We make classroom electronics kits and sell them through school-supply dealers. Schools ask for a small two-wheel robot car that pupils program on the BBC micro:bit card they already own.

1. The card plugs in and out by hand: 51.6 x 42 x 1.6 mm, 40 edge contacts at 1.27 mm pitch. A pupil may press it down with 50 N while the car stands on a table.
2. Power comes from AA cells, 6 V nominal on alkalines. Schools also use NiMH cells. Cells are changed without tools.
3. It drives straight, steers in curves and spins on the spot, with or without add-ons.
4. It carries 200 g of add-ons, all on the nose if the pupil likes.
5. Unladen, it reaches 0.35 m/s on a level floor on either kind of cell.
6. It runs indoors on tables and hard floors, over steps of 1 mm where tables meet.
7. Pupils' programs will switch from full reverse to full ahead. The car must not land on its back.
8. Jammed wheels and reversed cells must do no damage. One switch stops the motors, even with the card on a USB lead.
9. At least a dozen three-pin ports at 2.54 mm pitch for sensor modules. Five or more should also serve 5 V modules.
10. Built up, it fits a storage space of 185 x 145 x 120 mm and weighs at most 450 g with cells and card.
11. A teacher can replace a worn motor with hand tools, without taking the rest apart.
12. We expect 5,000 a year. This is a cheap product and price decides the sale.
13. We are a sheet-cutting and hand-assembly shop. Tooling money covers four small moulds at most, and no large one.

## Design

**What the brief asks of the structure**

The heaviest load is a thumb on the card, not driving. The card stands 44.7 mm ahead of the axle and the front support is 108 mm ahead. Of the 50 N, 50 x 44.7 / 108 = 21 N goes to the front and 29 N to the wheels. With its share of the weight, each wheel then carries 16 N. The front support carries 23 N with the add-ons aboard.

The car weighs an estimated 365 g. About a fifth of that rests on the front support, so the centre of mass lies some 22 mm ahead of the axle.

**Layout**

| Choice | Taken | Alternative | Why it loses |
|---|---|---|---|
| Chassis | two flat decks | one moulded body | a 139 x 91 mm part needs the large mould that the brief rules out |
| Front support | ball caster under a low second deck | swivel wheel | it must swing round at each reversal and pushes the nose sideways |
| Nose | lower deck 16.5 mm above the floor | caster hung from the upper deck | it would stand 44.5 mm tall, with no low place for line sensors |
| Cells | over the axle | on the nose under the card | moving 106 g forward by 61 mm adds 0.6 N to the ball's 0.7 N, and the ball's drag resists every spin |
| Drive | plastic TT gearmotors, 48:1 | small metal gearmotors | dearer, for strength that the car doesn't need |

The motors point forward from the axle, under the upper deck. The driver board sits on top of the deck, over their front ends and forward of them, and the card rises from its rear edge.

**Wheels and drive**

At 6 V the gearmotor gives 200 rpm, and 0.08 N m stalled. Cells, switch, bridge and fuses put 2.3 ohm ahead of each 6 ohm motor when both draw alike. That leaves 0.08 x 6 / 8.3 = 0.058 N m stalled and 188 rpm unloaded.

A 66 mm tyre turns this into 0.65 m/s on alkalines and about 0.5 m/s on NiMH. Rolling drag of some 0.3 N takes about a tenth off. A 45 mm wheel would reach only about 0.3 m/s on NiMH and miss the target.

Each tread pushes 0.058 / 0.033 = 1.8 N stalled. The running rating is 0.02 N m. A spin with 200 g on the nose asks an estimated 0.035 N m of each wheel, which is over the rating and under the stall.

The wheel's hub reaches 18 mm inboard of the wheel's middle to take in 8 mm of the shaft's flats. The thumb load bends the plastic shaft at the gearbox: 16 N x 18.6 mm / 10.4 mm³ = 29 MPa, against roughly 50 MPa for damp nylon.

**Holding the gearmotors**

The two gearboxes face each other 25.4 mm apart. Through-bolts with nuts would need a spanner in that gap, so the inner support carries the threads. It is a 6 mm aluminium bracket, screwed to the deck from above, with a tenon in the deck and a hole for the gearbox's peg. Two M3 x 30 screws enter from the wheel side.

The gearbox clears the deck by 0.25 mm, so the bracket alone sets its position. An acrylic tab under the screw heads hangs in a notch of the deck. Its slots let it suit sheet from 2.3 to 3.7 mm thick.

The thumb load tries to tilt the bracket about its outer edge: 16 N x 37.8 mm / 3 mm = 200 N, or 100 N for each deck screw. M3 in aluminium carries over 1,000 N.

**Keeping it off its back**

With cells over the axle the nose is light. The centre of mass is about 45 mm high, so 3.6 N x 22 / 45 = 1.8 N of drive lifts the nose. Two stalled treads give 3.5 N, and a full-speed reversal up to 1.8 times that if the tyres grip.

Each bracket therefore runs on into a tail, 10 mm above the floor and centred 46 mm behind the axle at its tip. It touches down at 13 degrees, with the centre of mass still well ahead of it. The tails add 16 mm to the car's length.

**Pieces**

| Piece | Count | Material | Process and what it asks |
|---|---|---|---|
| Upper, lower deck | 1 each | acrylic, 3 mm | laser; flat outlines, no threads |
| Motor tab | 2 | acrylic, 3 mm | laser |
| Motor bracket | 2 | aluminium 6061-T6, 6 mm | laser, then drilled and tapped |
| Rim | 2 | ABS | moulded; two slides form the tyre's channel |
| Tyre | 2 | natural rubber | pressed and vulcanised; must strip off a mandrel |
| Caster cup | 1 | acetal | moulded; windows in the flange form the lips |
| Driver board | 1 | FR4 | etched, two layers, parts on top |

That makes three small moulds. Gearmotors, ball, cell holder, standoffs, rivets, terminals and screws are bought.

**Power and leads**

Four AA cells feed the board through a 2 A resettable fuse. The slide switch turns off a transistor in the plus rail, and with it motors, bridge and regulators. A second transistor blocks a reversed pack but lets braking current back. A diode feeds the card, so USB can't power the motors.

Each motor has its own resettable fuse, which holds 0.35 A and trips by 0.7 A. One jammed wheel draws 6 / 7.6 = 0.8 A on alkalines, under the bridge's 1.2 A a channel. On NiMH at 4.8 V, or on half-used alkalines, it draws about 0.63 A, where a trip isn't certain. The fuses, transistors, diode and regulators aren't in the model yet.

The motor leads rise through the deck's right window and its 20 mm round hole to a four-way screw terminal. The cell leads run forward to a two-way one.

**Assembly and service**

1. Bolt the finished board to the upper deck on its spacers.
2. Screw on the brackets, slide the gearmotors in from the sides, add tabs and long screws.
3. Fit the cell holder.
4. Build the nose: ball into cup, cup riveted to the lower deck, standoffs on. Screw it under the upper deck.
5. Clamp the leads, press on the wheels, load the cells, plug in the card.

To change a gearmotor, pull its wheel, take out two long screws and free two leads.

**Check against the brief**

1. Card fit: met, 40 ways at 1.27 mm, slot 51.9 mm. Card push, 50 N: not shown for the upper deck. The board screws turn the push into 64 N down at the rear pair and 14 N up at the front pair. Bent along the car, the upper deck is weakest across its lead openings: 6 x 1,240 N mm / (52 x 3²) = 16 MPa, against about 70 MPa for acrylic. Bent across the car, the strip over a bracket sees about 6 x 16 N x 40.8 mm / (20 x 3²) = 22 MPa. The board sees 22 MPa. A push 20 mm to one side puts 26 N on one wheel and 46 MPa in its shaft, close to the limit, so that is to be tested. On 2.3 mm sheet the strip then sees 6 x 26 N x 40.8 mm / (20 x 2.3²) = 60 MPa, and about twice that at its screw holes, so it may crack: a metal plate must join the brackets above the deck.
2. AA cells, no tools: met; the holder is open on top.
3. Steering: curves and spins are met unladen, as they ask less than the laden 0.035 N m and NiMH gives 0.046 N m stalled; whether they keep to the 0.02 N m rating is to be measured. There are no encoders, so how straight it runs is to be tested. With 200 g on the nose it manages short spins only, so long ones are missed. The ball must run on small bearing balls instead of the cup's post, at more cost and perhaps height; whether that brings a laden spin within 0.02 N m is to be tested.
4. 200 g of add-ons: met for straight running, as drag that grows with the ball's load asks 0.3 x 2.4 / 0.7 x 0.033 / 2 = 0.017 N m of each wheel, under its rated 0.02 N m; the rating is an estimate to be tested.
5. 0.35 m/s: about 0.45 m/s estimated on NiMH; to be tested.
6. 1 mm steps: met narrowly when unladen. The caster's fingers clear the floor by 1.35 mm, so carpet and door sills are out. With 200 g on the nose the ball needs about 2.8 N to climb the step, which is all that the stalled treads give on NiMH, so a start against the step is missed. The freer ball of point 3 carries 0.7 N of the car and 1.7 N of the add-ons, and meets the step's edge at a slope of 0.78, so it needs nearer 2.4 x 0.78 = 1.9 N; to be tested.
7. Sudden reversal: to be tested on grippy and slippery floors; if it goes over, the tails must be longer.
8. Stop switch: open until its transistor and diode are in the model. Reversed pack: met by the ribs below. A single cell put in backward: met. On a bare contact the other three would drive current through it, and it might leak. Each plus contact stands 0.5 mm off the holder's end wall, between two ribs 1 mm high, which keep a cell's flat end 0.5 mm away from it. A plus pole 1.2 mm tall passes between the ribs and reaches the contact; the fit with NiMH cells is to be tested. One jammed wheel: not shown even on fresh alkalines, as a winding 40 K warmer draws only 6 / 8.5 = 0.7 A. Both jammed at once draw 6 / 8.3 = 0.72 A each, barely over the 0.7 A trip, so that is to be tested. NiMH and half-used cells are missed, as their 0.63 A may never trip the fuse. Each motor needs a timed cut-out on the board, set between the currents of a laden spin and of the weakest jam that harms it, both to be measured. With the ball on its post they nearly meet: a gearmotor that takes 0.16 A idle and 1 A stalled draws 0.16 + 0.84 x 0.035 / 0.08 = 0.53 A in the spin, and two jammed on NiMH draw 4.8 / 8.3 = 0.58 A each. The setting therefore hangs on the freer ball of point 3.
9. Ports: met, with 14. The 5 V supply is missed on NiMH. Six ports switch to the pack's voltage less 0.2 V, limited to 5 V, so a steady 5 V needs fresh alkalines. The board must get a step-up stage for them, at added cost. It draws most when the pack sags, so whether the bridge's logic outlasts a sudden reversal on half-used cells is to be tested with these ports loaded.
10. Size: met, 164 x 128 x 105 mm. Mass: met, 365 g estimated.
11. Motor change: met, if the spare comes with its leads soldered on.
12. Price: not costed, so open; parts, moulds and the changes below must be priced at 5,000 a year before release.
13. Tooling: met, three small moulds.

**Open points**

The model that follows lacks these, and each holds up its release:

- motor cut-outs and 5 V stage on the board
- fuses, transistors, diode and regulators on the board
- metal plate across the brackets
- caster with a freer ball

design.py (build123d, millimetres) builds the pieces and their assembly, and ends with product, the parts list, where each made piece names the folder of its shop programs. Its other words: bodies: what moves as one, the first standing still; joins: how the copies of a body hold; joints: a tree, each at 0 in the pose drawn; stops: copies that meet at the end of a range; rolls: how it runs on the floor; cables: drawn only; order: each copy with the way it comes from, and how far; show: about six seconds of the product at work; along: threaded on before the wire is fixed; yearly: how many are made in a year; spec: the ratings, loads, sizes and flows of such a product; drives: what moves each axis; tools: tool points with their payload. Part 1 of 2:

FILE: design.py
import math

from build123d import *

# The axle lies along x at y = 0, the nose points to -y, and +x is the car's left.

BASE = (Align.CENTER, Align.CENTER, Align.MIN)
HANG = (Align.CENTER, Align.CENTER, Align.MAX)
SIDES = (1, -1)

# Wheels
TYRE_D = 66
TYRE_W = 27
WHEEL_X = 50.5
AXLE_Z = TYRE_D / 2
TREAD_ROWS = 24
TREAD_DEPTH = 0.9
TREAD_HALF = 12
CROWN_DROP = 1.5
CHEVRON_BLOCK = [(-3, 0.9), (7.5, 0.9), (11, 5.6), (0.8, 5.6)]  # degrees round the tyre, mm from its middle
SHOULDER_BLOCK = [(0, 6.9), (10.5, 6.9), (10.5, 12.4), (0, 12.4)]
SEAM_W, SEAM_H = 0.6, 0.4  # the ridge round the middle of the tread
TYRE_WALL = 2
RIM_HALF = 12.8
LIP_R = 26.75
LIP_T = 1.4
MOUTH_R = 23.6
SEAT_R = 25
SEAT_W = 2.8
BEAD_STRETCH = 0.55  # beads and sidewalls are moulded 2% small
BARREL_R = 21.5
BARREL_WALL = 1.6
LEDGE_Z = 9.8
SPOKES = 5
SPOKE_T = 3
SPOKE_FACE_Z = 12.2
STAR_R = 11.6
SPOKE_TIP_W = 6.2
SPOKE_RIB = 1.2
DIMPLE_R = 14.6
DISH_R = 9.3
DISH_Z = 8.2
DISH_WALL = 1.7
CAP_R = 4.7
CAP_H = 2
STUD_R = 6.7
HUB_D = 9
HUB_CORE = 3.4
BORE_GRIP = 0.02  # on the diameter, in the hub
RIB_W, RIB_BITE = 0.4, 0.1  # crush ribs in that bore

# TT gearmotors, bought complete, with x along the motor, z along the output shaft and the housing's joint at z = 0
BOX_W = 22.5
BOX_T = 18.8
BOX_HALF = BOX_T / 2
BOX_NOSE = 11.2
BOX_BACK = -26.5
BOX_WALL = 1.2
BOX_CORNER = 4.5
BOX_X = 22.1
MOUNT_X = -20.5
MOUNT_PITCH = 17.5  # TT gearmotor mounting, two M3
MOUNT_D = 3.1
PEG_X, PEG_D, PEG_H = -11, 4, 2  # TT locating peg, on the side away from the wheel
CLOSE_AT = [(-23.6, 5.7), (-23.6, -5.7)]
CLOSE_SINK, CLOSE_D, CLOSE_L = 1.6, 1.8, 14
EAR_X = 14.3
EAR_W = 5.4
EAR_T = 2.6
CRADLE_END = -38
CRADLE_HALF = 8.8
LUG_X = -33
LUG_L, LUG_W, LUG_H = 2.6, 4, 0.8
STRAP_W, STRAP_T, STRAP_TIP = 10, 1.15, -30
COLLAR_D, COLLAR_H = 9, 0.4
SHAFT_D, SHAFT_FLATS, SHAFT_OUT = 5.4, 3.7, 9  # TT output shaft
SHAFT_END = BOX_HALF + SHAFT_OUT
SHAFT_PLAY = 0.1
SOCKET_DEPTH = 8
MOTOR_D, MOTOR_FLATS, MOTOR_L, MOTOR_CAP = 20.1, 15.1, 25, 5  # size 130 motor
MOTOR_BOSS, MOTOR_BOSS_H = 6.1, 1.5
MOTOR_TAG, MOTOR_TAG_L = 6.6, 3

# Decks
PLATE = 3  # cast sheet, which may be 0.7 off
BOX_PLAY = 0.25  # between gearbox and deck, so that the bracket alone places the gearmotor
DECK_Z = AXLE_Z + BOX_W / 2 + BOX_PLAY
DECK_TOP = DECK_Z + PLATE
DECK_GAP = 25
LOWER_TOP = DECK_Z - DECK_GAP
LOWER_Z = LOWER_TOP - PLATE
NOSE_R = 57
NOSE_CENTRE = -58
DECK_HALF = 45.5
WING_Y = -33
WAIST_HALF = BOX_X + BOX_HALF + PLATE
DECK_REAR = 24
LOWER_REAR = -71.5
CORNER_R = 3.5
ARC_R, ARC_W, ARC_ANGLES = 48.5, 4, (30, 52)
M3_HOLE = 3.3
NUT_H = 2.4
TAP_DEPTH = 9  # in the standoffs
STANDOFF_AT = [(s * x, y) for x, y in ((16, -106), (38, -79.5)) for s in SIDES]
SIDE_HOLES = [(s * 38, -71.5 + 8 * k) for s in SIDES for k in range(4)]
SIDE_HOLE_D = 3.6
NOSE_HOLES, NOSE_HOLE_D = [(s * 8, -108) for s in SIDES], 4.6
LEAD_HOLE_Y, LEAD_HOLE_D = -71, 20
WINDOW_X, WINDOW_Y, WINDOW_SIZE = 24, -70.5, (9, 13.5)
NOSE_WINDOW_Y, NOSE_WINDOW = -92.7, (23, 10)
LOWER_HOLES = [(8, -78), (-8, -78)]
TAB_W, TAB_HEAD, TAB_FOOT, TAB_PLAY = 10, 15, 13.25, 0.3
TAB_SLOT = (3.4, 4.4)  # upright slots for the motor screws, so that the tab's head lies on a deck 2.3 to 3.7 thick
TAB_X = BOX_X + BOX_HALF + PLATE / 2

# Motor brackets, with x astern from the axle and y up from it
BRACKET_T = 6
BRACKET_X = BOX_X - BOX_HALF - BRACKET_T / 2
BRACKET_TOP = DECK_Z - AXLE_Z
BRACKET_REAR, BRACKET_BELLY, BRACKET_KNEE = 11, -1, -4
BRACKET_SCREWS = (-6, 6)
BRACKET_AT = [(s * BRACKET_X, y) for s in SIDES for y in BRACKET_SCREWS]
BRACKET_THREAD, BRACKET_DRILLED, TAP_DRILL = 8.5, 9.5, 2.5
TENON_H = 2.2
PEG_HOLE = PEG_D + 0.3
TAIL_W, TAIL_REACH, TAIL_LIFT = 6, 46, 10  # it meets the floor when a sudden reversal has lifted the nose by 13 degrees

# Caster
CASTER_Y = -108
BALL_D = 9.5
BALL_PLAY = 0.15
RIVET_X = 9
RIVET_AT = [(s * RIVET_X, CASTER_Y) for s in SIDES]
RIVET_HOLE, RIVET_HEAD = 3.2, 6.4  # R3 push rivet
HEAD_PLAY = 0.1
FLANGE_L, FLANGE_W, FLANGE_T = 25, 12, 3
CUP_R, CUP_TIP_R = 7.3, 6.4
FINGERS, FINGER_ANGLE = 3, 46
FINGER_TIP = -3.4
FINGER_MOUTH, LIP_LAND = 4.44, -2.4
POST_R, POST_BORE, SEAT_RING = 2.8, 1.4, 2  # the hollow post that the ball bears on

# Driver board, with its origin in the middle of its underside
BOARD_L, BOARD_W, BOARD_T, BOARD_CORNER = 60, 47, 1.6, 2
BOARD_Y = -66
SPACER_L = 8
BOARD_Z = DECK_TOP + SPACER_L
BOARD_TOP = BOARD_Z + BOARD_T
BOARD_HOLES = [(s * 16, y) for y in (-20, 12) for s in SIDES]
BOARD_HOLE_D = 3.2
PIN_PITCH, PIN_HOLE = 2.54, 1
PORT_ROWS = [0.9 + PIN_PITCH * k for k in range(3)]
LONG_PORT, SHORT_PORT = (-9.8, 8), (21.2, 6)  # middle along x, pins
POLE_PITCH, POLE_HOLE = 5, 1.3
MOTOR_TERMINAL, SUPPLY_TERMINAL = (-26.2, 4.4), (26, -8.4)
TERMINAL_FRONT, TERMINAL_BACK, TERMINAL_H, WIRE_Z = 4, 3.6, 10, 3.6
POWER_SWITCH, LEVEL_SWITCH = (24.8, -20.4), (24.8, 11.4)
SWITCH_L, SWITCH_W, SWITCH_H, SWITCH_TRAVEL = 8.5, 3.7, 3.5, 2
SWITCH_PITCH, SWITCH_HOLE = 2.5, 0.9
SOCKET_Y = 21.3  # the middle of the card's slot
SOCKET_L, SOCKET_FRONT, SOCKET_BACK, SOCKET_H, SLOT_DEPTH = 56.6, 3.2, 2.3, 11, 5.8
SOCKET_LEG_X, SOCKET_LEG_HOLE = 27.2, 1.2
WAYS, WAY_PITCH = 40, 1.27  # micro:bit edge connector
TAIL_Y = -3.8
CONTACT_T, CONTACT_LIFT = 0.3, 0.4  # behind their solder tails the contacts stand clear of the board
PIN_SQUARE, PIN_GRIP = 0.64, 0.04
BUZZER_AT, BUZZER_W, BUZZER_H, BUZZER_CORNER = (-24.5, -13.9), 8.5, 4, 1.6
BRIDGE_AT, BRIDGE_SIZE, BRIDGE_SPAN, BRIDGE_PITCH = (-9, -6.7), (5.3, 8.2, 1.7), 7.8, 0.65  # SSOP-24
CAN_AT, CAN_D, CAN_H, CAN_FOOT = (6.8, -18.35), 6.3, 5.8, 6.6

# Controller card, with x across, y up from the contact edge and z toward the lamps
CARD_L, CARD_H, CARD_T = 51.6, 42, 1.6  # micro:bit
RING_X, RING_Y, RING_D = (-21.6, -11.4, 0, 11.4, 21.6), 6.7, 4
LAMP_PITCH, LAMP_Y = 4, 20.2
BUTTON_AT = [(-20.2, 21), (20.2, 21)]
USB_X, RESET_X, JACK_X = 0, -11.5, -19.8
CARD_HOLES = [(3.6, 40.3, 1), (2.4, 37.7, 0.7), (24.4, 21, 0.8)]  # x, y and diameter, on both sides of the middle
FOIL = 0.04

# Cell holder, with its origin in the middle of its underside
HOLDER_L, HOLDER_W, HOLDER_H = 58, 62.4, 15
HOLDER_END, HOLDER_SIDE, HOLDER_FLOOR = 2, 1.3, 1.3
HOLDER_Y = -4.5
HOLDER_Z = DECK_TOP + PLATE
HOLDER_HOLES = [(0, 0), (0, 15)]
HOLDER_PAD = 2.4
CELL_D, CELL_L, CELL_PITCH = 14.3, 50.3, 15  # AA
BAY_D = 14.6  # IEC 60086 R6, 14.5 at most
CELL_Z = HOLDER_FLOOR + CELL_D / 2
CELLS = [((k - 1.5) * CELL_PITCH, SIDES[k % 2]) for k in range(4)]  # place, and the way the plus pole points
CELL_PLUS = HOLDER_L / 2 - HOLDER_END - 0.5
EYELET_WELL = 7.6
GUARD_Y, GUARD_SIZE = 4.2, (2, 3, 1)  # ribs beside each plus contact, which keep the flat end of a reversed cell off it
EYELETS = [(s, y) for y, way in CELLS for s in SIDES if (s, y) != (1, CELLS[-1][0])]  # the last cell's spring hangs on its neighbour's link
CLIP_L, CLIP_RISE = 22, 2.6


def polar(r, degrees):
    return r * math.cos(math.radians(degrees)), r * math.sin(math.radians(degrees))


def row(count, pitch):
    return [(k - (count - 1) / 2) * pitch for k in range(count)]


def profile(points):
    """A section in r and z, to be turned about z."""
    with BuildSketch(Plane.XZ) as section:
        Polygon(*points, align=None)
    return section.sketch


def flatted(d, flats, plane):
    """A circle with two flats, which face y."""
    with BuildSketch(plane) as outline:
        Circle(d / 2)
        Rectangle(d + 1, flats, mode=Mode.INTERSECT)
    return outline.sketch


def crush_ribs(shaft, count, z):
    """Ridges in a bore that a shaft of the given size flattens, so that the fit outlasts the mould's scatter."""
    tip, root = shaft / 2 - RIB_BITE, shaft / 2 + RIB_BITE
    with BuildSketch(Plane.XY.offset(z)) as ribs:
        with PolarLocations(0, count, 90):
            Polygon((tip, 0), (root, -RIB_W), (root, RIB_W), align=None)
    return ribs.sketch


# ---------------------------------------------------------------- decks


def nose(rear):
    """The round nose that both decks share, with its two sensor slots and the standoff holes."""
    shoulder = NOSE_CENTRE - math.sqrt(NOSE_R ** 2 - DECK_HALF ** 2)
    with BuildSketch() as outline:
        with BuildLine():
            Polyline((DECK_HALF, shoulder), (DECK_HALF, rear), (-DECK_HALF, rear), (-DECK_HALF, shoulder))
            ThreePointArc((-DECK_HALF, shoulder), (0, NOSE_CENTRE - NOSE_R), (DECK_HALF, shoulder))
        make_face()
        fillet(outline.vertices(), CORNER_R)
        for s in SIDES:
            with BuildLine(mode=Mode.PRIVATE) as path:
                CenterArc((0, NOSE_CENTRE), ARC_R, s * ARC_ANGLES[0] - 90, s * (ARC_ANGLES[1] - ARC_ANGLES[0]))
            SlotArc(path.edge(), ARC_W, mode=Mode.SUBTRACT)
        with Locations(*STANDOFF_AT):
            Circle(M3_HOLE / 2, mode=Mode.SUBTRACT)
    return outline.sketch


def make_upper_deck():
    with BuildPart() as deck:
        with BuildSketch() as outline:
            with Locations((0, (WING_Y + DECK_REAR) / 2)):
                Rectangle(2 * WAIST_HALF, DECK_REAR - WING_Y)
            fillet(outline.vertices().group_by(Axis.Y)[-1], 2 * CORNER_R)
            add(nose(WING_Y))
            fillet([v for v in outline.vertices() if math.dist((abs(v.X), v.Y), (WAIST_HALF, WING_Y)) < 0.1], 1.5)
            with Locations(*[(s * TAB_X, MOUNT_X) for s in SIDES]):  # a notch for each tab
                Rectangle(PLATE + TAB_PLAY, TAB_W + TAB_PLAY, mode=Mode.SUBTRACT)
            with Locations(*[(s * BRACKET_X, MOUNT_X) for s in SIDES]):  # a mortise for each bracket
                RectangleRounded(BRACKET_T + TAB_PLAY, TAB_W + TAB_PLAY, 0.3, mode=Mode.SUBTRACT)
            with Locations(*[(s * WINDOW_X, WINDOW_Y) for s in SIDES]):
                RectangleRounded(*WINDOW_SIZE, 0.5, mode=Mode.SUBTRACT)
            with Locations((0, LEAD_HOLE_Y)):
                Circle(LEAD_HOLE_D / 2, mode=Mode.SUBTRACT)
            with Locations(*SIDE_HOLES):
                Circle(SIDE_HOLE_D / 2, mode=Mode.SUBTRACT)
            with Locations(*NOSE_HOLES):
                Circle(NOSE_HOLE_D / 2, mode=Mode.SUBTRACT)
            with Locations(*[(x, BOARD_Y + y) for x, y in BOARD_HOLES], *[(x, HOLDER_Y + y) for x, y in HOLDER_HOLES], *BRACKET_AT):
                Circle(M3_HOLE / 2, mode=Mode.SUBTRACT)
        extrude(amount=PLATE)
    return deck.part


def make_lower_deck():
    with BuildPart() as deck:
        with BuildSketch():
            add(nose(LOWER_REAR))
            with Locations((0, NOSE_WINDOW_Y)):  # passes the plugs and leads of line sensors under the nose
                RectangleRounded(*NOSE_WINDOW, 0.5, mode=Mode.SUBTRACT)
            with Locations(*RIVET_AT):
                Circle(RIVET_HOLE / 2, mode=Mode.SUBTRACT)
            with Locations(*LOWER_HOLES):
                Circle(M3_HOLE / 2, mode=Mode.SUBTRACT)
        extrude(amount=PLATE)
    return deck.part


def make_motor_tab():
    neck, top = DECK_TOP - AXLE_Z, HOLDER_Z - AXLE_Z
    with BuildPart() as tab:
        with BuildSketch() as outline:
            half = [(TAB_W / 2, -TAB_FOOT), (TAB_W / 2, neck), (TAB_HEAD / 2, neck), (TAB_HEAD / 2, top)]
            Polygon(*half, *[(-x, y) for x, y in half[::-1]], align=None)
            fillet(outline.vertices().group_by(Axis.Y)[0], 1.5)
            fillet(outline.vertices().group_by(Axis.Y)[-1], 0.5)
            with GridLocations(1, MOUNT_PITCH, 1, 2):
                SlotOverall(TAB_SLOT[1], TAB_SLOT[0], rotation=90, mode=Mode.SUBTRACT)
        extrude(amount=PLATE / 2, both=True)
    return tab.part


MOUNT_AT = [(MOUNT_X, s * MOUNT_PITCH / 2) for s in SIDES]


def bracket_outline():
    """A tenon for the deck's mortise, a top edge that bears on the deck, and a tail that keeps the car from going over backward."""
    front, back, top, r = MOUNT_X - TAB_W / 2, MOUNT_X + TAB_W / 2, BRACKET_TOP, TAIL_W / 2
    root, tip = Vector(BRACKET_REAR - TAIL_W, BRACKET_BELLY + TAIL_W), Vector(TAIL_REACH, TAIL_LIFT + r - AXLE_Z)
    with BuildSketch() as outline:
        Polygon((front, -TAB_FOOT), (back, -TAB_FOOT), (BRACKET_KNEE, BRACKET_BELLY), (BRACKET_REAR, BRACKET_BELLY), (BRACKET_REAR, top),
                (back, top), (back, top + TENON_H), (front, top + TENON_H), align=None)
        SlotCenterPoint((root + tip) / 2, tip, TAIL_W)
        fillet([v for v in outline.vertices() if v.Y < top + 0.1 and v.X < BRACKET_REAR + 1 and math.dist((v.X, v.Y), (back, top)) > 1], 2)
        chamfer(outline.vertices().group_by(Axis.Y)[-1], 0.6)
    return outline.sketch


def make_motor_bracket():
    with BuildPart() as bracket:
        extrude(bracket_outline(), BRACKET_T / 2, both=True)
        with Locations(*MOUNT_AT):  # tapped M3
            Hole(1.5)
        with Locations((PEG_X, 0)):
            Hole(PEG_HOLE / 2)
        with Locations(*[Location((x, BRACKET_TOP, 0), (-90, 0, 0)) for x in BRACKET_SCREWS]):  # tapped M3
            Cylinder(1.5, BRACKET_THREAD, align=HANG, mode=Mode.SUBTRACT)
            Cylinder(TAP_DRILL / 2, BRACKET_DRILLED, align=HANG, mode=Mode.SUBTRACT)
    return bracket.part


# ---------------------------------------------------------------- wheels

HUB_END = SHAFT_END - SOCKET_DEPTH + BOX_X - WHEEL_X
SPOKE_BACK = [(STAR_R - 1, SPOKE_FACE_Z - SPOKE_T), (BARREL_R, LEDGE_Z - SPOKE_T)]


def make_rim():
    lip_z, seat_z, barrel = RIM_HALF - LIP_T, RIM_HALF - LIP_T - SEAT_W, BARREL_R + BARREL_WALL
    outside = [(LIP_R, RIM_HALF), (LIP_R, lip_z), (SEAT_R, lip_z - 0.1), (SEAT_R, seat_z), (barrel + 0.2, seat_z - 0.6)]
    mouth = [(BARREL_R + 0.25, LEDGE_Z), (MOUTH_R - 0.2, LEDGE_Z + 0.3), (MOUTH_R, RIM_HALF)]
    with BuildPart() as star:
        with BuildSketch(Plane.XY.offset(LEDGE_Z - SPOKE_T - 0.5)) as outline:
            spread = math.degrees(math.asin(SPOKE_TIP_W / 2 / barrel))
            Polygon(*[p for k in range(SPOKES) for at in [180 + 360 * k / SPOKES] for p in (polar(barrel, at - spread), polar(barrel, at + spread), polar(STAR_R - 0.4, at + 180 / SPOKES))], align=None)
            fillet([v for v in outline.vertices() if math.hypot(v.X, v.Y) < STAR_R], 2.2)
        extrude(amount=2 * SPOKE_T, taper=3)
        revolve(profile([(0, SPOKE_FACE_Z), (STAR_R + 1, SPOKE_FACE_Z), (BARREL_R + 0.7, LEDGE_Z), (BARREL_R + 0.7, LEDGE_Z - SPOKE_T), *SPOKE_BACK[::-1], (0, SPOKE_BACK[0][1])]), Axis.Z, mode=Mode.INTERSECT)
    with BuildPart() as rib:  # under each spoke
        with BuildSketch(Plane.XY.offset(LEDGE_Z - 0.5)):
            with Locations((-(BARREL_R + 4) / 2, 0)):
                Rectangle(BARREL_R - 2, SPOKE_RIB + 0.2)
        extrude(amount=-12, taper=0.6)
        revolve(profile([(2, LEDGE_Z - 0.5), (STAR_R + 1, LEDGE_Z - 0.5), (BARREL_R + 0.8, LEDGE_Z - 2), (BARREL_R + 0.8, 4.5), (2, -1)]), Axis.Z, mode=Mode.INTERSECT)
    with BuildPart() as rim:
        with BuildSketch(Plane.XZ) as section:
            Polygon(*mouth, *outside, *[(r, -z) for r, z in (mouth + outside)[::-1]], SPOKE_BACK[1], align=None)
            fillet(section.vertices().group_by(Axis.Y)[-1] + section.vertices().group_by(Axis.Y)[0], 0.6)
        revolve(axis=Axis.Z)
        add(star.part)
        floor = DISH_Z - DISH_WALL
        revolve(profile([(0, HUB_END), (HUB_D / 2, HUB_END), (HUB_D / 2 + 0.4, floor), (DISH_R + 0.6, floor), (STAR_R - 1, SPOKE_BACK[0][1]), (STAR_R - 1.2, LEDGE_Z), (0, LEDGE_Z)]), Axis.Z)
        with PolarLocations(0, SPOKES):
            add(rib.part)
        cap = DISH_Z + CAP_H
        with BuildSketch(Plane.XZ) as dish:
            Polygon((0, cap), (CAP_R - 0.2, cap), (CAP_R, DISH_Z), (DISH_R - 0.8, DISH_Z), (DISH_R, SPOKE_FACE_Z), (DISH_R, RIM_HALF), (0, RIM_HALF), align=None)
            fillet([v for v in dish.vertices() if v.X > 1 and v.Y < cap + 0.1], 0.5)
        revolve(axis=Axis.Z, mode=Mode.SUBTRACT)
        with Locations((0, 0, DISH_Z)), PolarLocations(STUD_R, SPOKES, 180):
            Cone(0.75, 0.6, 1.2, align=BASE)
        with Locations((0, 0, SPOKE_FACE_Z - 1.1)), PolarLocations(DIMPLE_R, SPOKES, 180):
            Cone(0.8, 1.1, 1.2, align=BASE, mode=Mode.SUBTRACT)
        extrude(flatted(SHAFT_D - BORE_GRIP, SHAFT_FLATS - BORE_GRIP, Plane.XY.offset(HUB_END)), SOCKET_DEPTH, mode=Mode.SUBTRACT)  # TT shaft socket
        extrude(crush_ribs(SHAFT_FLATS, 2, HUB_END), SOCKET_DEPTH)
        with Locations((0, 0, HUB_END)):
            Cone(SHAFT_D / 2 + 0.4, SHAFT_FLATS / 2 - 0.2, 1, align=BASE, mode=Mode.SUBTRACT)
        with Locations((0, 0, HUB_END + SOCKET_DEPTH)):
            Cone(HUB_CORE / 2, HUB_CORE / 2 - 0.2, DISH_Z - HUB_END - SOCKET_DEPTH, align=BASE, mode=Mode.SUBTRACT)
    return rim.part


def make_tyre():
    r, half, bead = TYRE_D / 2, TYRE_W / 2, SEAT_R - BEAD_STRETCH
    lip_z = RIM_HALF - LIP_T - 0.1
    floor, shoulder = r - TREAD_DEPTH, r - TREAD_DEPTH - CROWN_DROP
    with BuildPart() as blocks:
        with BuildSketch(Plane.YZ.offset(SEAT_R + 3)):
            for block in (CHEVRON_BLOCK, SHOULDER_BLOCK):
                for s in SIDES:
                    Polygon(*[(r * math.radians(a - 5), s * z) for a, z in block[::s]], align=None)
        extrude(amount=r - SEAT_R)
    with BuildPart() as tread:
        with BuildSketch(Plane.XZ):
            with BuildLine():
                ThreePointArc((r - CROWN_DROP, -TREAD_HALF), (r, 0), (r - CROWN_DROP, TREAD_HALF))
                Polyline((r - CROWN_DROP, TREAD_HALF), (shoulder - 0.5, TREAD_HALF + 0.3), (floor - 1, 0), (shoulder - 0.5, -TREAD_HALF - 0.3), (r - CROWN_DROP, -TREAD_HALF))
            make_face()
        revolve(axis=Axis.Z)
        with BuildPart(mode=Mode.INTERSECT):
            with PolarLocations(0, TREAD_ROWS, 5):
                add(blocks.part)
    with BuildPart() as tyre:
        with BuildSketch(Plane.XZ):
            with BuildLine():
                ThreePointArc((shoulder, -TREAD_HALF), (floor, 0), (shoulder, TREAD_HALF))
                ThreePointArc((shoulder - TYRE_WALL + 0.3, 2.2 - TREAD_HALF), (floor - TYRE_WALL, 0), (shoulder - TYRE_WALL + 0.3, TREAD_HALF - 2.2))
                for s in SIDES:
                    ThreePointArc((shoulder, s * TREAD_HALF), (LIP_R + 1.9, s * half), (LIP_R - BEAD_STRETCH, s * RIM_HALF))
                    Polyline((LIP_R - BEAD_STRETCH, s * RIM_HALF), (LIP_R - BEAD_STRETCH, s * lip_z), (bead, s * lip_z), (bead, s * (TREAD_HALF - 2.4)), (shoulder - TYRE_WALL + 0.3, s * (TREAD_HALF - 2.2)))
            make_face()
        revolve(axis=Axis.Z)
        add(tread.part)
        revolve(profile([(floor - 0.2, -SEAM_W / 2), (floor + SEAM_H, -SEAM_W / 4), (floor + SEAM_H, SEAM_W / 4), (floor - 0.2, SEAM_W / 2)]), Axis.Z)
    return tyre.part




def housing_half():
    """What base and cover share: gear case, motor cradle, strap lug, front ear and mounting holes. The gears inside are left out"""
    with BuildPart() as cradle:
        with BuildSketch(Plane.YZ.offset(CRADLE_END)):
            Circle(BOX_W / 2 - 0.05)
        extrude(amount=BOX_BACK - CRADLE_END)
        Box(-2 * CRADLE_END, BOX_W, CRADLE_HALF, align=BASE, mode=Mode.INTERSECT)
        extrude(flatted(MOTOR_D + 0.1, MOTOR_FLATS + 0.1, Plane.YZ.offset(CRADLE_END)), BOX_BACK - CRADLE_END, mode=Mode.SUBTRACT)
    with BuildPart() as half:
        with BuildSketch() as outline:
            with Locations(((BOX_NOSE + BOX_BACK) / 2, 0)):
                Rectangle(BOX_NOSE - BOX_BACK, BOX_W)
            fillet(outline.vertices().group_by(Axis.X)[-1], BOX_CORNER)
        extrude(amount=BOX_HALF)
        fillet(half.faces().sort_by(Axis.Z)[-1].edges().filter_by(lambda e: e.center().X > BOX_BACK + 1), 0.5)
        add(cradle.part)
        with BuildSketch():
            with Locations((EAR_X, 0)):
                Circle(EAR_W / 2)
                Rectangle(EAR_X - BOX_NOSE, EAR_W, align=(Align.MAX, Align.CENTER))
                Circle(MOUNT_D / 2, mode=Mode.SUBTRACT)
        extrude(amount=EAR_T / 2)
        with BuildSketch(Plane.XZ):  # the strap rides up the ramp and drops behind the lug
            Polygon((LUG_X - LUG_L, CRADLE_HALF), (LUG_X, CRADLE_HALF), (LUG_X, CRADLE_HALF + LUG_H), (LUG_X - 1, CRADLE_HALF + LUG_H), align=None)
        extrude(amount=LUG_W / 2, both=True)
        with Locations(*MOUNT_AT):
            Hole(MOUNT_D / 2)
    return half.part


def make_gearbox_base():
    with BuildPart() as base:
        add(housing_half())
        with Locations((PEG_X, 0, BOX_HALF)):
            Cylinder(PEG_D / 2, PEG_H, align=BASE)
        chamfer(base.edges().group_by(Axis.Z)[-1], 0.5)
        Cylinder((SHAFT_D + SHAFT_PLAY) / 2, BOX_HALF - BOX_WALL + SHAFT_PLAY, align=BASE, mode=Mode.SUBTRACT)
        with Locations(*CLOSE_AT):
            Cylinder(CLOSE_D / 2, CLOSE_L + CLOSE_SINK - BOX_HALF + 1, align=BASE, mode=Mode.SUBTRACT)
    return base.part


def make_gearbox_cover():
    with BuildPart() as cover:
        add(housing_half())
        with Locations((0, 0, BOX_HALF)):
            Cylinder(COLLAR_D / 2, COLLAR_H, align=BASE)
        Hole((SHAFT_D + SHAFT_PLAY) / 2)
        with Locations(*[(x, y, BOX_HALF) for x, y in CLOSE_AT]):
            CounterBoreHole(CLOSE_D / 2 + 0.1, CLOSE_D, CLOSE_SINK)
    return cover.part


def make_output_gear():
    """The gearmotor's last gear is one moulding with the wheel's shaft, which runs in both halves. Only the shaft is drawn"""
    with BuildPart() as shaft:
        with Locations((0, 0, SHAFT_END)):
            Cylinder(SHAFT_D / 2, SHAFT_END + BOX_HALF - BOX_WALL, align=HANG)
        chamfer(shaft.edges().group_by(Axis.Z)[-1], 0.5)
        with Locations(*[(0, s * (SHAFT_FLATS / 2 + 1), BOX_HALF + COLLAR_H) for s in SIDES]):
            Box(SHAFT_D, 2, SHAFT_OUT, align=BASE, mode=Mode.SUBTRACT)
    return shaft.part


STRAP_BACK = BOX_BACK - MOTOR_L
STRAP_INSIDE = [(STRAP_BACK, MOTOR_FLATS / 2), (CRADLE_END - 3, MOTOR_FLATS / 2 + 0.15), (CRADLE_END - 1, CRADLE_HALF), (STRAP_TIP, CRADLE_HALF + 0.12)]


def make_motor_strap():
    outside = [(STRAP_BACK - STRAP_T, STRAP_INSIDE[0][1] + STRAP_T), *[(x - 0.3, z + STRAP_T) for x, z in STRAP_INSIDE[1:3]], (STRAP_TIP, STRAP_INSIDE[3][1] + STRAP_T)]
    half = [(STRAP_BACK, 0), *STRAP_INSIDE, *outside[::-1], (STRAP_BACK - STRAP_T - 0.15, 0)]
    with BuildPart() as strap:
        with BuildSketch():
            with Locations((STRAP_TIP - 15, 0)):
                Rectangle(31, STRAP_W + 0.2)
        extrude(amount=BOX_HALF + 2, taper=1, both=True)
        with BuildSketch(Plane.XZ):
            Polygon(*half, *[(x, -z) for x, z in half[-2:0:-1]], align=None)
        extrude(amount=STRAP_W, both=True, mode=Mode.INTERSECT)
        with Locations((LUG_X - LUG_L / 2 - 0.2, 0, 0)):
            Box(LUG_L + 0.4, LUG_W + 0.4, 2 * BOX_T, mode=Mode.SUBTRACT)
        with Locations((STRAP_BACK, 0, 0)):
            Cylinder(MOTOR_BOSS / 2 + 0.15, 4, rotation=(0, 90, 0), mode=Mode.SUBTRACT)
    return strap.part


def make_motor_can():
    with BuildPart() as can:
        extrude(flatted(MOTOR_D, MOTOR_FLATS, Plane.XY), MOTOR_CAP - MOTOR_L)
        fillet(can.faces().sort_by(Axis.Z)[-1].edges(), 0.9)
    return can.part


def make_motor_cap():
    with BuildPart() as cap:
        extrude(flatted(MOTOR_D - 0.4, MOTOR_FLATS - 0.4, Plane.XY.offset(-MOTOR_L)), MOTOR_CAP)
        fillet(cap.faces().sort_by(Axis.Z)[0].edges(), 0.8)
        with Locations((0, 0, -MOTOR_L)):
            Cylinder(MOTOR_BOSS / 2, MOTOR_BOSS_H, align=HANG)
            with GridLocations(2 * MOTOR_TAG, 1, 2, 1):
                Box(0.4, 2, MOTOR_TAG_L, align=HANG)
    return cap.part


# ---------------------------------------------------------------- caster, about the ball's centre

CUP_TOP = LOWER_Z - BALL_D / 2
CUP_NECK = CUP_TOP - FLANGE_T
POCKET_R = BALL_D / 2 + BALL_PLAY
WINDOW_R = POST_R + 0.9
SEAT_Z = math.sqrt((BALL_D / 2) ** 2 - SEAT_RING ** 2)
POST_BORE_END = SEAT_Z + 0.4


def finger_sectors(inner, outer, angle, z, first=90):
    with BuildSketch(Plane.XY.offset(z)) as sectors:
        for at in (first + 360 * k / FINGERS for k in range(FINGERS)):
            Polygon((0, 0), polar(3 * outer, at - angle / 2), polar(3 * outer, at + angle / 2), align=None)
        Circle(outer, mode=Mode.INTERSECT)
        Circle(inner, mode=Mode.SUBTRACT)
    return sectors.sketch


def make_caster_cup():
    reach = CUP_NECK - FINGER_TIP
    with BuildPart() as fingers:
        extrude(finger_sectors(WINDOW_R, CUP_R + 1, FINGER_ANGLE, CUP_NECK), reach, dir=(0, 0, -1), taper=0.6)
        revolve(profile([(CUP_R, CUP_NECK), (CUP_R - 0.4, 0), (CUP_TIP_R, FINGER_TIP), (FINGER_MOUTH + 0.6, FINGER_TIP), (FINGER_MOUTH, LIP_LAND - 0.3), (FINGER_MOUTH, LIP_LAND),
                         (POCKET_R, -0.9), (POCKET_R + 0.1, CUP_NECK)]), Axis.Z, mode=Mode.INTERSECT)
        with Locations(*[(x, 0, CUP_NECK) for x, y in RIVET_AT]):  # the rivets' heads pass up beside the front fingers
            Cone(RIVET_HEAD / 2 + 2 * HEAD_PLAY, RIVET_HEAD / 2 + HEAD_PLAY, reach, align=HANG, mode=Mode.SUBTRACT)
    with BuildPart() as cup:
        with BuildSketch(Plane.XY.offset(CUP_NECK)):
            RectangleRounded(FLANGE_L, FLANGE_W, 1.5)
            with Locations((0, 1)):  # carries the rear finger
                Circle(CUP_R - 0.5)
            with Locations(*[(x, 0) for x, y in RIVET_AT]):
                Circle(RIVET_HOLE / 2, mode=Mode.SUBTRACT)
        extrude(amount=FLANGE_T)
        extrude(finger_sectors(WINDOW_R, POCKET_R + 0.1, FINGER_ANGLE + 4, CUP_NECK), FLANGE_T, mode=Mode.SUBTRACT)  # the lips are moulded through these windows
        add(fingers.part)
        revolve(profile([(0, CUP_NECK), (POST_R, CUP_NECK), (POST_R - 0.1, SEAT_Z), (0, SEAT_Z)]), Axis.Z)
        revolve(profile([(0, SEAT_Z), (SEAT_RING, SEAT_Z), (POST_BORE, POST_BORE_END), (POST_BORE + 0.1, CUP_TOP), (0, CUP_TOP)]), Axis.Z, mode=Mode.SUBTRACT)
    return cup.part


def make_ball():
    with BuildPart() as ball:
        Sphere(BALL_D / 2)
    return ball.part


RIVET_GRIP = FLANGE_T + PLATE


def make_rivet_sleeve():
    shank = RIVET_HOLE / 2 - 0.05
    with BuildPart() as sleeve:
        revolve(profile([(0.9, -0.8), (RIVET_HEAD / 2, -0.8), (RIVET_HEAD / 2, 0), (shank, 0), (shank, RIVET_GRIP - 0.05), (2.3, RIVET_GRIP + 1.5), (2.2, RIVET_GRIP + 2.3), (1.6, RIVET_GRIP + 2.7), (0.9, RIVET_GRIP + 1)]), Axis.Z)
        with Locations((0, 0, RIVET_GRIP - 3)):  # four legs, spread by the pin
            Box(6, 0.8, 7, align=BASE, mode=Mode.SUBTRACT)
            Box(0.8, 6, 7, align=BASE, mode=Mode.SUBTRACT)
    return sleeve.part


def make_rivet_pin():
    with BuildPart() as pin:
        revolve(profile([(0, -2.2), (2, -2), (RIVET_HEAD / 2, -1.3), (RIVET_HEAD / 2, -0.8), (0.9, -0.8), (0.9, RIVET_GRIP + 2.8), (0.5, RIVET_GRIP + 3.5), (0, RIVET_GRIP + 3.5)]), Axis.Z)
    return pin.part


# ---------------------------------------------------------------- driver board and what stands on it


def board_pins():
    """Every lead hole: x, y, diameter."""
    pins = [(x + dx, y, PIN_HOLE) for x, count in (LONG_PORT, SHORT_PORT) for dx in row(count, PIN_PITCH) for y in PORT_ROWS]
    pins += [(x, y + dy, POLE_HOLE) for (x, y), poles in ((MOTOR_TERMINAL, 4), (SUPPLY_TERMINAL, 2)) for dy in row(poles, POLE_PITCH)]
    pins += [(x + dx, y, SWITCH_HOLE) for x, y in (POWER_SWITCH, LEVEL_SWITCH) for dx in row(3, SWITCH_PITCH)]
    return pins + [(s * SOCKET_LEG_X, SOCKET_Y, SOCKET_LEG_HOLE) for s in SIDES]


def make_driver_board():
    with BuildPart() as board:
        with BuildSketch():
            RectangleRounded(BOARD_L, BOARD_W, BOARD_CORNER)
            with Locations(*BOARD_HOLES):
                Circle(BOARD_HOLE_D / 2, mode=Mode.SUBTRACT)
            for x, y, d in board_pins():
                with Locations((x, y)):
                    Circle(d / 2, mode=Mode.SUBTRACT)
        extrude(amount=BOARD_T)
    return board.part


def make_socket_housing():
    with BuildPart() as housing:
        with BuildSketch():
            with Locations((0, (SOCKET_BACK - SOCKET_FRONT) / 2)):
                RectangleRounded(SOCKET_L, SOCKET_FRONT + SOCKET_BACK, 0.8)
        extrude(amount=SOCKET_H)
        with Locations((0, 0, SOCKET_H)):
            Box(CARD_L + 0.3, CARD_T + 0.25, SLOT_DEPTH, align=HANG, mode=Mode.SUBTRACT)
        chamfer(housing.faces().sort_by(Axis.Z)[-1].inner_wires()[0].edges(), 0.4)
        with Locations((0, -1.2, 0), (0, 1.2, 0)):  # channels for the two rows of contacts
            Box(WAYS * WAY_PITCH, 0.9, SOCKET_H - 1.2, align=BASE, mode=Mode.SUBTRACT)
        with Locations((0, -1.2, 0)):
            Box(WAYS * WAY_PITCH, 5.8, CONTACT_LIFT + CONTACT_T, align=BASE, mode=Mode.SUBTRACT)
        with Locations(*[(x, -SOCKET_FRONT, SOCKET_H / 2 + 0.3) for x in RING_X]):  # a sunk panel under each ring
            Box(5.6, 0.4, 6.4, mode=Mode.SUBTRACT)
    return housing.part


def make_socket_contacts():
    touch, tip = CARD_T / 2 - 0.1, SOCKET_H - 1.5  # each fork is 0.2 narrower than the card that it grips
    heel, back = TAIL_Y + 0.6, CONTACT_LIFT + CONTACT_T
    tail = [(heel + CONTACT_LIFT - 0.1, back), (heel - 0.1, CONTACT_T), (TAIL_Y - 0.6, CONTACT_T), (TAIL_Y - 0.6, 0), (heel, 0), (heel + CONTACT_LIFT, CONTACT_LIFT)]
    arm = [(1.4, back), (1.4, 5.5), (touch, tip - 1.4), (1.3, tip), (1.55, tip), (touch + 0.25, tip - 1.4), (1.65, 5.5)]
    with BuildPart() as contact:
        with BuildSketch(Plane.YZ):
            Polygon(*tail, (1.65, CONTACT_LIFT), *arm[::-1], *[(-y, z) for y, z in arm], (-1.65, back), align=None)
        extrude(amount=0.25, both=True)
    with BuildPart() as contacts:
        with GridLocations(WAY_PITCH, 1, WAYS, 1):
            add(contact.part)
        with GridLocations(2 * SOCKET_LEG_X, 1, 2, 1):  # solder legs
            Box(0.4, 0.9, 2.8, align=HANG)
    return contacts.part


def terminal_housing(poles):
    length = poles * POLE_PITCH
    with BuildPart() as housing:
        with BuildSketch(Plane.YZ):
            Polygon((-TERMINAL_FRONT, 0), (TERMINAL_BACK, 0), (TERMINAL_BACK, 6.6), (2.3, TERMINAL_H), (-2.6, TERMINAL_H), (-TERMINAL_FRONT, 6.6), align=None)
        extrude(amount=length / 2, both=True)
        with Locations((-length / 2, 2.4, 0)):  # key and keyway by which blocks are ganged
            Box(1, 1, 6, align=BASE)
        with Locations((length / 2, 2.4, 0)):
            Box(1, 1.1, 6.2, align=BASE, mode=Mode.SUBTRACT)
        with Locations((0, 3.4, 7.2)), GridLocations(POLE_PITCH, 1, poles, 1):
            Box(0.5, 1.6, 2, align=BASE, mode=Mode.SUBTRACT)
        with Locations((0, 0, TERMINAL_H)), GridLocations(POLE_PITCH, 1, poles - 1, 1):
            Box(0.3, 6, 0.8, mode=Mode.SUBTRACT)
        with GridLocations(POLE_PITCH, 1, poles, 1):
            with Locations((0, -TERMINAL_FRONT, 1.2)):
                Box(3.8, TERMINAL_FRONT + 2.4, 5.2, align=(Align.CENTER, Align.MIN, Align.MIN), mode=Mode.SUBTRACT)
            with Locations((0, 0, 6)):
                Cylinder(1.8, TERMINAL_H, align=BASE, mode=Mode.SUBTRACT)
            Cylinder(0.55, 4, mode=Mode.SUBTRACT)
    return housing.part


def terminal_clamps(poles):
    with BuildPart() as clamps:
        with GridLocations(POLE_PITCH, 1, poles, 1):
            with Locations((0, -0.5, 1.2)):
                Box(3.8, 5.8, 5.2, align=BASE)
            with Locations((0, 0, WIRE_Z - 0.9)):
                Box(2.6, 8, 2.5, align=BASE, mode=Mode.SUBTRACT)
            with Locations((0, 0, 1.3)):
                Cylinder(0.5, 5.1, align=HANG)
            with Locations((0, 0, WIRE_Z + 0.4)):  # the screw, drawn down on its wire
                Cylinder(1.25, 2, align=BASE)
            with Locations((0, 0, 6.4)):
                Cylinder(1.7, 1.8, align=BASE)
            with Locations((0, 0, 8.2)):
                Box(4, 0.6, 1.6, mode=Mode.SUBTRACT)
    return clamps.part


def make_motor_terminal():
    return terminal_housing(4)


def make_motor_clamps():
    return terminal_clamps(4)


def make_supply_terminal():
    return terminal_housing(2)


def make_supply_clamps():
    return terminal_clamps(2)


def header_bar(count):
    with BuildPart() as bar:
        with BuildSketch():
            with GridLocations(PIN_PITCH, 1, count, 1):
                a, b = PIN_PITCH / 2, 0.9
                Polygon((a, -b), (a, b), (b, 1.25), (-b, 1.25), (-a, b), (-a, -b), (-b, -1.25), (b, -1.25), align=None)
                Rectangle(PIN_SQUARE - PIN_GRIP, PIN_SQUARE - PIN_GRIP, mode=Mode.SUBTRACT)
        extrude(amount=2.5)
    return bar.part


def header_pins(count):
    with BuildPart() as pins:
        with Locations((0, 0, -3)), GridLocations(PIN_PITCH, 1, count, 1):
            Box(PIN_SQUARE, PIN_SQUARE, 11.5, align=BASE)
        chamfer(pins.edges().group_by(Axis.Z)[-1], 0.15)
    return pins.part


def make_long_bar():
    return header_bar(LONG_PORT[1])


def make_long_pins():
    return header_pins(LONG_PORT[1])


def make_short_bar():
    return header_bar(SHORT_PORT[1])


def make_short_pins():
    return header_pins(SHORT_PORT[1])


def make_switch_body():
    with BuildPart() as body:
        Box(SWITCH_L - 0.4, SWITCH_W - 0.4, SWITCH_H, align=BASE)
        with Locations((0, 0, 0.8)):
            Box(SWITCH_L, SWITCH_W, SWITCH_H - 0.8, align=BASE)
        with Locations((0, 0, SWITCH_H)):
            Box(2 + SWITCH_TRAVEL, 1.7, 2, mode=Mode.SUBTRACT)
        with Locations((0, 0, -1.2)), GridLocations(SWITCH_PITCH, 1, 3, 1):
            Box(0.6, 0.4, 4)
    return body.part


def make_switch_lever():
    with BuildPart() as lever:
        with Locations((-SWITCH_TRAVEL / 2, 0, SWITCH_H - 0.95)):
            Box(2, 1.5, 2.95, align=BASE)
    return lever.part


def make_bridge_chip():
    width, length, height = BRIDGE_SIZE
    with BuildPart() as chip:
        with BuildSketch(Plane.XY.offset(0.1 + height / 2)):
            Rectangle(width, length)
        extrude(amount=height / 2, taper=8, both=True)
        with Locations((1 - width / 2, length / 2 - 1, 0.1 + height)):  # marks pin 1
            Cylinder(0.35, 0.2, mode=Mode.SUBTRACT)
    return chip.part


def make_bridge_leads():
    root, toe = BRIDGE_SIZE[0] / 2, BRIDGE_SPAN / 2
    with BuildPart() as pair:
        with BuildSketch(Plane.XZ):
            for s in SIDES:
                wing = [(root, 1.05), (root, 0.9), (root + 0.3, 0.9), (root + 0.45, 0), (toe, 0), (toe, 0.15), (root + 0.6, 0.15), (root + 0.45, 1.05)]
                Polygon(*[(s * x, z) for x, z in wing[::s]], align=None)
        extrude(amount=0.15, both=True)
    with BuildPart() as leads:
        with GridLocations(1, BRIDGE_PITCH, 1, 12):
            add(pair.part)
    return leads.part


def make_buzzer():
    with BuildPart() as buzzer:
        with BuildSketch() as outline:
            Rectangle(BUZZER_W, BUZZER_W)
            chamfer(outline.vertices(), BUZZER_CORNER)
        extrude(amount=BUZZER_H)
        fillet(buzzer.faces().sort_by(Axis.Z)[-1].edges(), 0.25)
        Box(BUZZER_W, BUZZER_W, 0.4, align=BASE)
        with Locations((-BUZZER_W / 2, 0, BUZZER_H - 1.2)):  # sound port
            Box(3, 2.4, 0.8, mode=Mode.SUBTRACT)
    return buzzer.part


def make_capacitor_can():
    r = CAN_D / 2
    with BuildPart() as can:
        with BuildSketch(Plane.XZ) as section:
            Polygon((0, 0.7), (r, 0.7), (r, 1.9), (r - 0.35, 2.3), (r, 2.7), (r, CAN_H), (0, CAN_H), align=None)
            fillet([v for v in section.vertices() if v.X > 1], 0.3)
        revolve(axis=Axis.Z)
    return can.part


def make_capacitor_foot():
    with BuildPart() as foot:
        with BuildSketch() as outline:
            Rectangle(CAN_FOOT, CAN_FOOT)
            chamfer(outline.vertices().group_by(Axis.Y)[-1], 1.2)
        extrude(amount=1.9)
        with Locations((0, 0, 0.7)):
            Cylinder(CAN_D / 2, CAN_H, align=BASE, mode=Mode.SUBTRACT)
            Box(2 * CAN_FOOT, 3, CAN_H, align=BASE, mode=Mode.SUBTRACT)
            Box(3, 2 * CAN_FOOT, CAN_H, align=BASE, mode=Mode.SUBTRACT)
    return foot.part


# ---------------------------------------------------------------- controller card

CARD_FRONT, CARD_BACK = Plane.XY.offset(CARD_T / 2), Plane.XY.offset(-CARD_T / 2)


def make_card():
    with BuildPart() as card:
        with BuildSketch(CARD_BACK) as outline:
            Rectangle(CARD_L, CARD_H, align=(Align.CENTER, Align.MIN))
            fillet(outline.vertices().group_by(Axis.Y)[-1], 3)
            fillet(outline.vertices().group_by(Axis.Y)[0], 1)
            with Locations(*[(x, RING_Y) for x in RING_X]):
                Circle(RING_D / 2 + FOIL, mode=Mode.SUBTRACT)
            for x, y, d in CARD_HOLES:
                with Locations((x, y), (-x, y)):
                    Circle(d / 2, mode=Mode.SUBTRACT)
        extrude(amount=CARD_T)
        with Locations(CARD_FRONT), Locations(*BUTTON_AT):
            Box(6, 6, 3.2, align=BASE)
            Cylinder(1.75, 4.6, align=BASE)
            with GridLocations(4.2, 4.2, 2, 2):
                Cylinder(0.55, 3.8, align=BASE)
        with Locations(CARD_BACK):  # processor, USB chip, compass and accelerometer
            for x, y, size in ((15.5, 30.5, 6), (-14.5, 28, 5), (21.5, 17.5, 2), (21.5, 12.5, 2)):
                with Locations((x, y)):
                    Box(size, size, 0.9, align=HANG)
            with Locations((RESET_X, CARD_H - 3.4)):
                Box(6, 6, 3.2, align=HANG)
                Cylinder(1.75, 4.6, align=HANG)
    return card.part


def make_card_contacts():
    ways = row(WAYS, WAY_PITCH)
    with BuildPart() as contacts:
        for plane, way in ((CARD_FRONT, 1), (CARD_BACK, -1)):
            with BuildSketch(plane):
                with Locations(*[(x, 3) for x in ways if min(abs(x - ring) for ring in RING_X) > 2.2]):
                    Rectangle(0.9, 5)
                with Locations(*[(x, RING_Y) for x in RING_X]):
                    Circle(RING_D / 2 + 0.55)
                    with Locations((0, 0.5 - RING_Y)):
                        Rectangle(4.7, RING_Y - 1, align=(Align.CENTER, Align.MIN))
            extrude(amount=way * FOIL)
        with Locations(*[(x, RING_Y) for x in RING_X]):
            Cylinder(RING_D / 2 + FOIL, CARD_T)
            Cylinder(RING_D / 2, 2 * CARD_T, mode=Mode.SUBTRACT)
    return contacts.part


def make_card_lamps():
    with BuildPart() as lamps:
        with Locations(CARD_FRONT), Locations((0, LAMP_Y)), GridLocations(LAMP_PITCH, LAMP_PITCH, 5, 5):
            Box(0.9, 1.7, 0.7, align=BASE)
    return lamps.part


def make_card_metalwork():
    with BuildPart() as metal:
        with BuildSketch(CARD_FRONT.offset(3.2)):  # the buttons' cover plates
            with Locations(*BUTTON_AT):
                RectangleRounded(6, 6, 0.4)
                Circle(1.9, mode=Mode.SUBTRACT)
                with GridLocations(4.2, 4.2, 2, 2):
                    Circle(0.55, mode=Mode.SUBTRACT)
        extrude(amount=0.3)
        with Locations(CARD_FRONT), Locations(*BUTTON_AT), GridLocations(4.4, 7.6, 2, 2):
            Box(0.9, 1.6, 0.6, align=BASE)
        with BuildSketch(Plane.XZ.offset(-CARD_H - 1)):  # micro-USB socket
            with Locations((USB_X, -CARD_T / 2 - 1.3)):
                RectangleRounded(7.6, 2.6, 0.7)
        extrude(amount=5.5)
        with Locations((USB_X, CARD_H, -CARD_T / 2 - 1.3)):
            Box(6.9, 7, 1.9, mode=Mode.SUBTRACT)
        with Locations((USB_X, CARD_H - 1.6, -CARD_T / 2 - 1)):
            Box(5, 4.4, 0.6)
    return metal.part


def make_card_jack():
    with BuildPart() as jack:  # JST PH, two ways
        with Locations(CARD_BACK), Locations((JACK_X, CARD_H - 3.2)):
            Box(7.9, 6, 5.4, align=HANG)
            with Locations((0, 1, -0.7)):
                Box(5.9, 5, 3.9, align=HANG, mode=Mode.SUBTRACT)
            with Locations((0, 1.5, -4)):
                Box(2.2, 4, 2, align=HANG, mode=Mode.SUBTRACT)
    return jack.part


# ---------------------------------------------------------------- cell holder and cells

HOLDER_INSIDE = HOLDER_L / 2 - HOLDER_END
LEAD_NOTCH_Y = -CELL_PITCH
TAG_ENDS = [(LEAD_NOTCH_Y - 1, 3.3), (LEAD_NOTCH_Y + 1.4, 1.4)]  # y and z of the plus and the minus solder tag
TAG_W, TAG_T = 1.6, 0.3


def along_cell(x, y, way):
    """A place on a cell's axis, with z pointing the given way along x."""
    return Location(Plane((x, y, CELL_Z), x_dir=(0, 1, 0), z_dir=(way, 0, 0)))


def solder_tags():
    """Two strips let into the left end wall, from the first two cells' eyelets down to the leads' notch."""
    with BuildPart() as tags:
        with BuildSketch(Plane.YZ.offset(HOLDER_INSIDE)):
            for (y, way), end in zip(CELLS, TAG_ENDS):
                SlotCenterPoint(((y + end[0]) / 2, (CELL_Z + end[1]) / 2), end, TAG_W)
                with Locations((y, CELL_Z)):
                    Circle(1, mode=Mode.SUBTRACT)
        extrude(amount=TAG_T)
    return tags.part


def make_holder_tray():
    with BuildPart() as tray:
        with BuildSketch(Plane.YZ) as end:
            Rectangle(HOLDER_W, HOLDER_H, align=(Align.CENTER, Align.MIN))
            fillet(end.vertices().group_by(Axis.Y)[-1], 2)
        extrude(amount=HOLDER_L / 2, both=True)
        fillet(tray.faces().sort_by(Axis.X)[0].edges() + tray.faces().sort_by(Axis.X)[-1].edges(), 0.4)
        with Locations((0, 0, HOLDER_PAD + 2)):
            Box(2 * HOLDER_INSIDE, HOLDER_W - 2 * HOLDER_SIDE, HOLDER_H, align=BASE, mode=Mode.SUBTRACT)
        with Locations((0, 0, CELL_Z + 3)):
            Box(2 * HOLDER_INSIDE, HOLDER_W + 2, HOLDER_H, align=BASE, mode=Mode.SUBTRACT)
        with Locations((0, 0, HOLDER_PAD)):  # clips that curl over the cells
            Box(CLIP_L, HOLDER_W, CELL_Z + CLIP_RISE - HOLDER_PAD, align=BASE)
        with Locations((0, 0, (BAY_D - CELL_D) / 2)), Locations(*[along_cell(0, y, 1) for y, way in CELLS]):  # a trough for each cell
            Cylinder(BAY_D / 2, 2 * HOLDER_INSIDE, mode=Mode.SUBTRACT)
        with Locations(*[along_cell(way * HOLDER_INSIDE, y + s * GUARD_Y, way) for y, way in CELLS for s in SIDES]):
            Box(*GUARD_SIZE, align=HANG)
        with Locations(*[along_cell(s * HOLDER_L / 2, y, s) for s, y in EYELETS]):
            Cone(EYELET_WELL / 2 - 0.4, EYELET_WELL / 2, 1, align=HANG, mode=Mode.SUBTRACT)
            Cylinder(1.3, HOLDER_END + 0.2, align=HANG, mode=Mode.SUBTRACT)
        with Locations((HOLDER_L / 2, CELL_PITCH, CELL_Z - 1)):
            Box(2 * HOLDER_END, 2, 5.5, mode=Mode.SUBTRACT)
        with Locations((HOLDER_L / 2, LEAD_NOTCH_Y, 0)):
            Box(2 * HOLDER_END + 6, 5, 4.6, align=BASE, mode=Mode.SUBTRACT)
        add(solder_tags(), mode=Mode.SUBTRACT)
        with Locations(*[(x, y, HOLDER_PAD) for x, y in HOLDER_HOLES]):
            Cylinder(3.4, HOLDER_H, align=BASE, mode=Mode.SUBTRACT)
            CounterSinkHole(1.6, 3.36, counter_sink_angle=90)
    return tray.part

def make_holder_eyelets():
    with BuildPart() as eyelet:
        revolve(profile([(0.9, -0.5), (2, -0.5), (2, 0), (1.3, 0), (1.3, 1), (2.3, 1), (2.3, 1.4), (1.8, 1.8), (1.3, 1.7), (0.9, 1.2)]), Axis.Z)
    with BuildPart() as eyelets:
        with Locations(*[along_cell(s * HOLDER_INSIDE, y, s) for s, y in EYELETS]):
            add(eyelet.part)
        with Locations(along_cell(HOLDER_INSIDE, CELLS[-1][0], 1)):  # the link's end, under the last spring
            Cylinder(2, 0.5, align=HANG)
        add(solder_tags())
    return eyelets.part


def make_holder_springs():
    length = CELL_PLUS + HOLDER_INSIDE - CELL_L - 0.4  # drawn 0.2 into the cell that it presses
    coil = Helix(length / 3, length, 4.6, center=(0, 0, 0.3), cone_angle=-30)
    with BuildPart() as spring:
        with BuildSketch(Plane(coil @ 0, z_dir=coil % 0)):
            Circle(0.3)
        sweep(path=coil, is_frenet=True)
    with BuildPart() as springs:
        with Locations(*[along_cell(-way * HOLDER_INSIDE, y, way) for y, way in CELLS]):
            add(spring.part)
    return springs.part


def make_cell():
    with BuildPart() as cell:
        Cylinder(CELL_D / 2, CELL_L - 1.2, align=BASE)
        fillet(cell.edges().filter_by(GeomType.CIRCLE), 0.5)
        Cylinder(2.55, CELL_L, align=BASE)
    return cell.part


# ---------------------------------------------------------------- standard fasteners


def button_screw(length):
    with BuildPart() as screw:
        with BuildSketch(Plane.XZ):
            with BuildLine():
                Polyline((1.25, 1.65), (0, 1.65), (0, -length), (1.15, -length), (1.5, 0.35 - length), (1.5, 0), (2.85, 0), (2.85, 0.3))
                ThreePointArc((2.85, 0.3), (2.15, 1.1), (1.25, 1.65))
            make_face()
        revolve(axis=Axis.Z)
        with BuildSketch(Plane.XY.offset(0.6)):
            RegularPolygon(1, 6, major_radius=False)
        extrude(amount=2, mode=Mode.SUBTRACT)
    return screw.part


def make_deck_screw():
    return button_screw(10)


def make_board_screw():
    return button_screw(16)


def make_motor_screw():
    return button_screw(30)


def make_holder_screw():
    with BuildPart() as screw:
        revolve(profile([(0, 0), (3.36, 0), (1.5, -1.86), (1.5, -11.7), (1.2, -12), (0, -12)]), Axis.Z)
        with BuildSketch():
            RegularPolygon(1, 6, major_radius=False)
        extrude(amount=-1.1, mode=Mode.SUBTRACT)
    return screw.part


def make_gearbox_screw():
    with BuildPart() as screw:
        revolve(profile([(0, 1.49), (1.2, 1.49), (1.7, 0.86), (1.7, 0), (CLOSE_D / 2, 0), (CLOSE_D / 2, 1.5 - CLOSE_L), (0.2, -CLOSE_L), (0, -CLOSE_L)]), Axis.Z)
        with Locations((0, 0, 1.49)):
            Box(1.9, 0.4, 1.8, mode=Mode.SUBTRACT)
            Box(0.4, 1.9, 1.8, mode=Mode.SUBTRACT)
    return screw.part


def hexagon(length):
    with BuildPart() as piece:
        with BuildSketch():
            RegularPolygon(2.75, 6, major_radius=False)
        extrude(amount=length)
        revolve(profile([(0, 0), (2.7, 0), (3.3, 0.35), (3.3, length - 0.35), (2.7, length), (0, length)]), Axis.Z, mode=Mode.INTERSECT)
        Cylinder(1.5, min(length, TAP_DEPTH), align=BASE, mode=Mode.SUBTRACT)
        with Locations((0, 0, length)):
            Cylinder(1.5, min(length, TAP_DEPTH), align=HANG, mode=Mode.SUBTRACT)
    return piece.part


def make_nut():
    return hexagon(NUT_H)


def make_standoff():
    return hexagon(DECK_GAP)


def make_board_spacer():
    return hexagon(SPACER_L)


def make_holder_spacer():
    with BuildPart() as spacer:
        Cylinder(3, PLATE, align=BASE)
        Hole(1.6)
    return spacer.part


# ---------------------------------------------------------------- places

FLIP = Rotation(180, 0, 0)
DRIVES = [Location(Plane((s * BOX_X, 0, AXLE_Z), x_dir=(0, 1, 0), z_dir=(s, 0, 0))) for s in SIDES]
MOTOR = Location(Plane((BOX_BACK, 0, 0), x_dir=(0, 1, 0), z_dir=(1, 0, 0)))
ON_BOARD = Location((0, BOARD_Y, BOARD_TOP))
CARD = Location(Plane((0, BOARD_Y + SOCKET_Y, BOARD_TOP + SOCKET_H - SLOT_DEPTH), x_dir=(1, 0, 0), z_dir=(0, -1, 0)))
HOLDER = Location((0, HOLDER_Y, HOLDER_Z))


def upright(x, y):
    return Location(Plane((x, y, AXLE_Z), x_dir=(0, 1, 0), z_dir=(1, 0, 0)))


if __name__ == "__main__":
    tab, rim, tyre, nut = make_motor_tab(), make_rim(), make_tyre(), make_nut()
    base, cover, strap = make_gearbox_base(), make_gearbox_cover(), make_motor_strap()
    can, cap, output, bracket = make_motor_can(), make_motor_cap(), make_output_gear(), make_motor_bracket()
    deck_screw, board_screw, motor_screw = make_deck_screw(), make_board_screw(), make_motor_screw()
    gearbox_screw, holder_screw = make_gearbox_screw(), make_holder_screw()
    standoff, board_spacer, holder_spacer = make_standoff(), make_board_spacer(), make_holder_spacer()
    rivet_sleeve, rivet_pin, cell = make_rivet_sleeve(), make_rivet_pin(), make_cell()
    long_bar, long_pins, short_bar, short_pins = make_long_bar(), make_long_pins(), make_short_bar(), make_short_pins()
    switch_body, switch_lever = make_switch_body(), make_switch_lever()
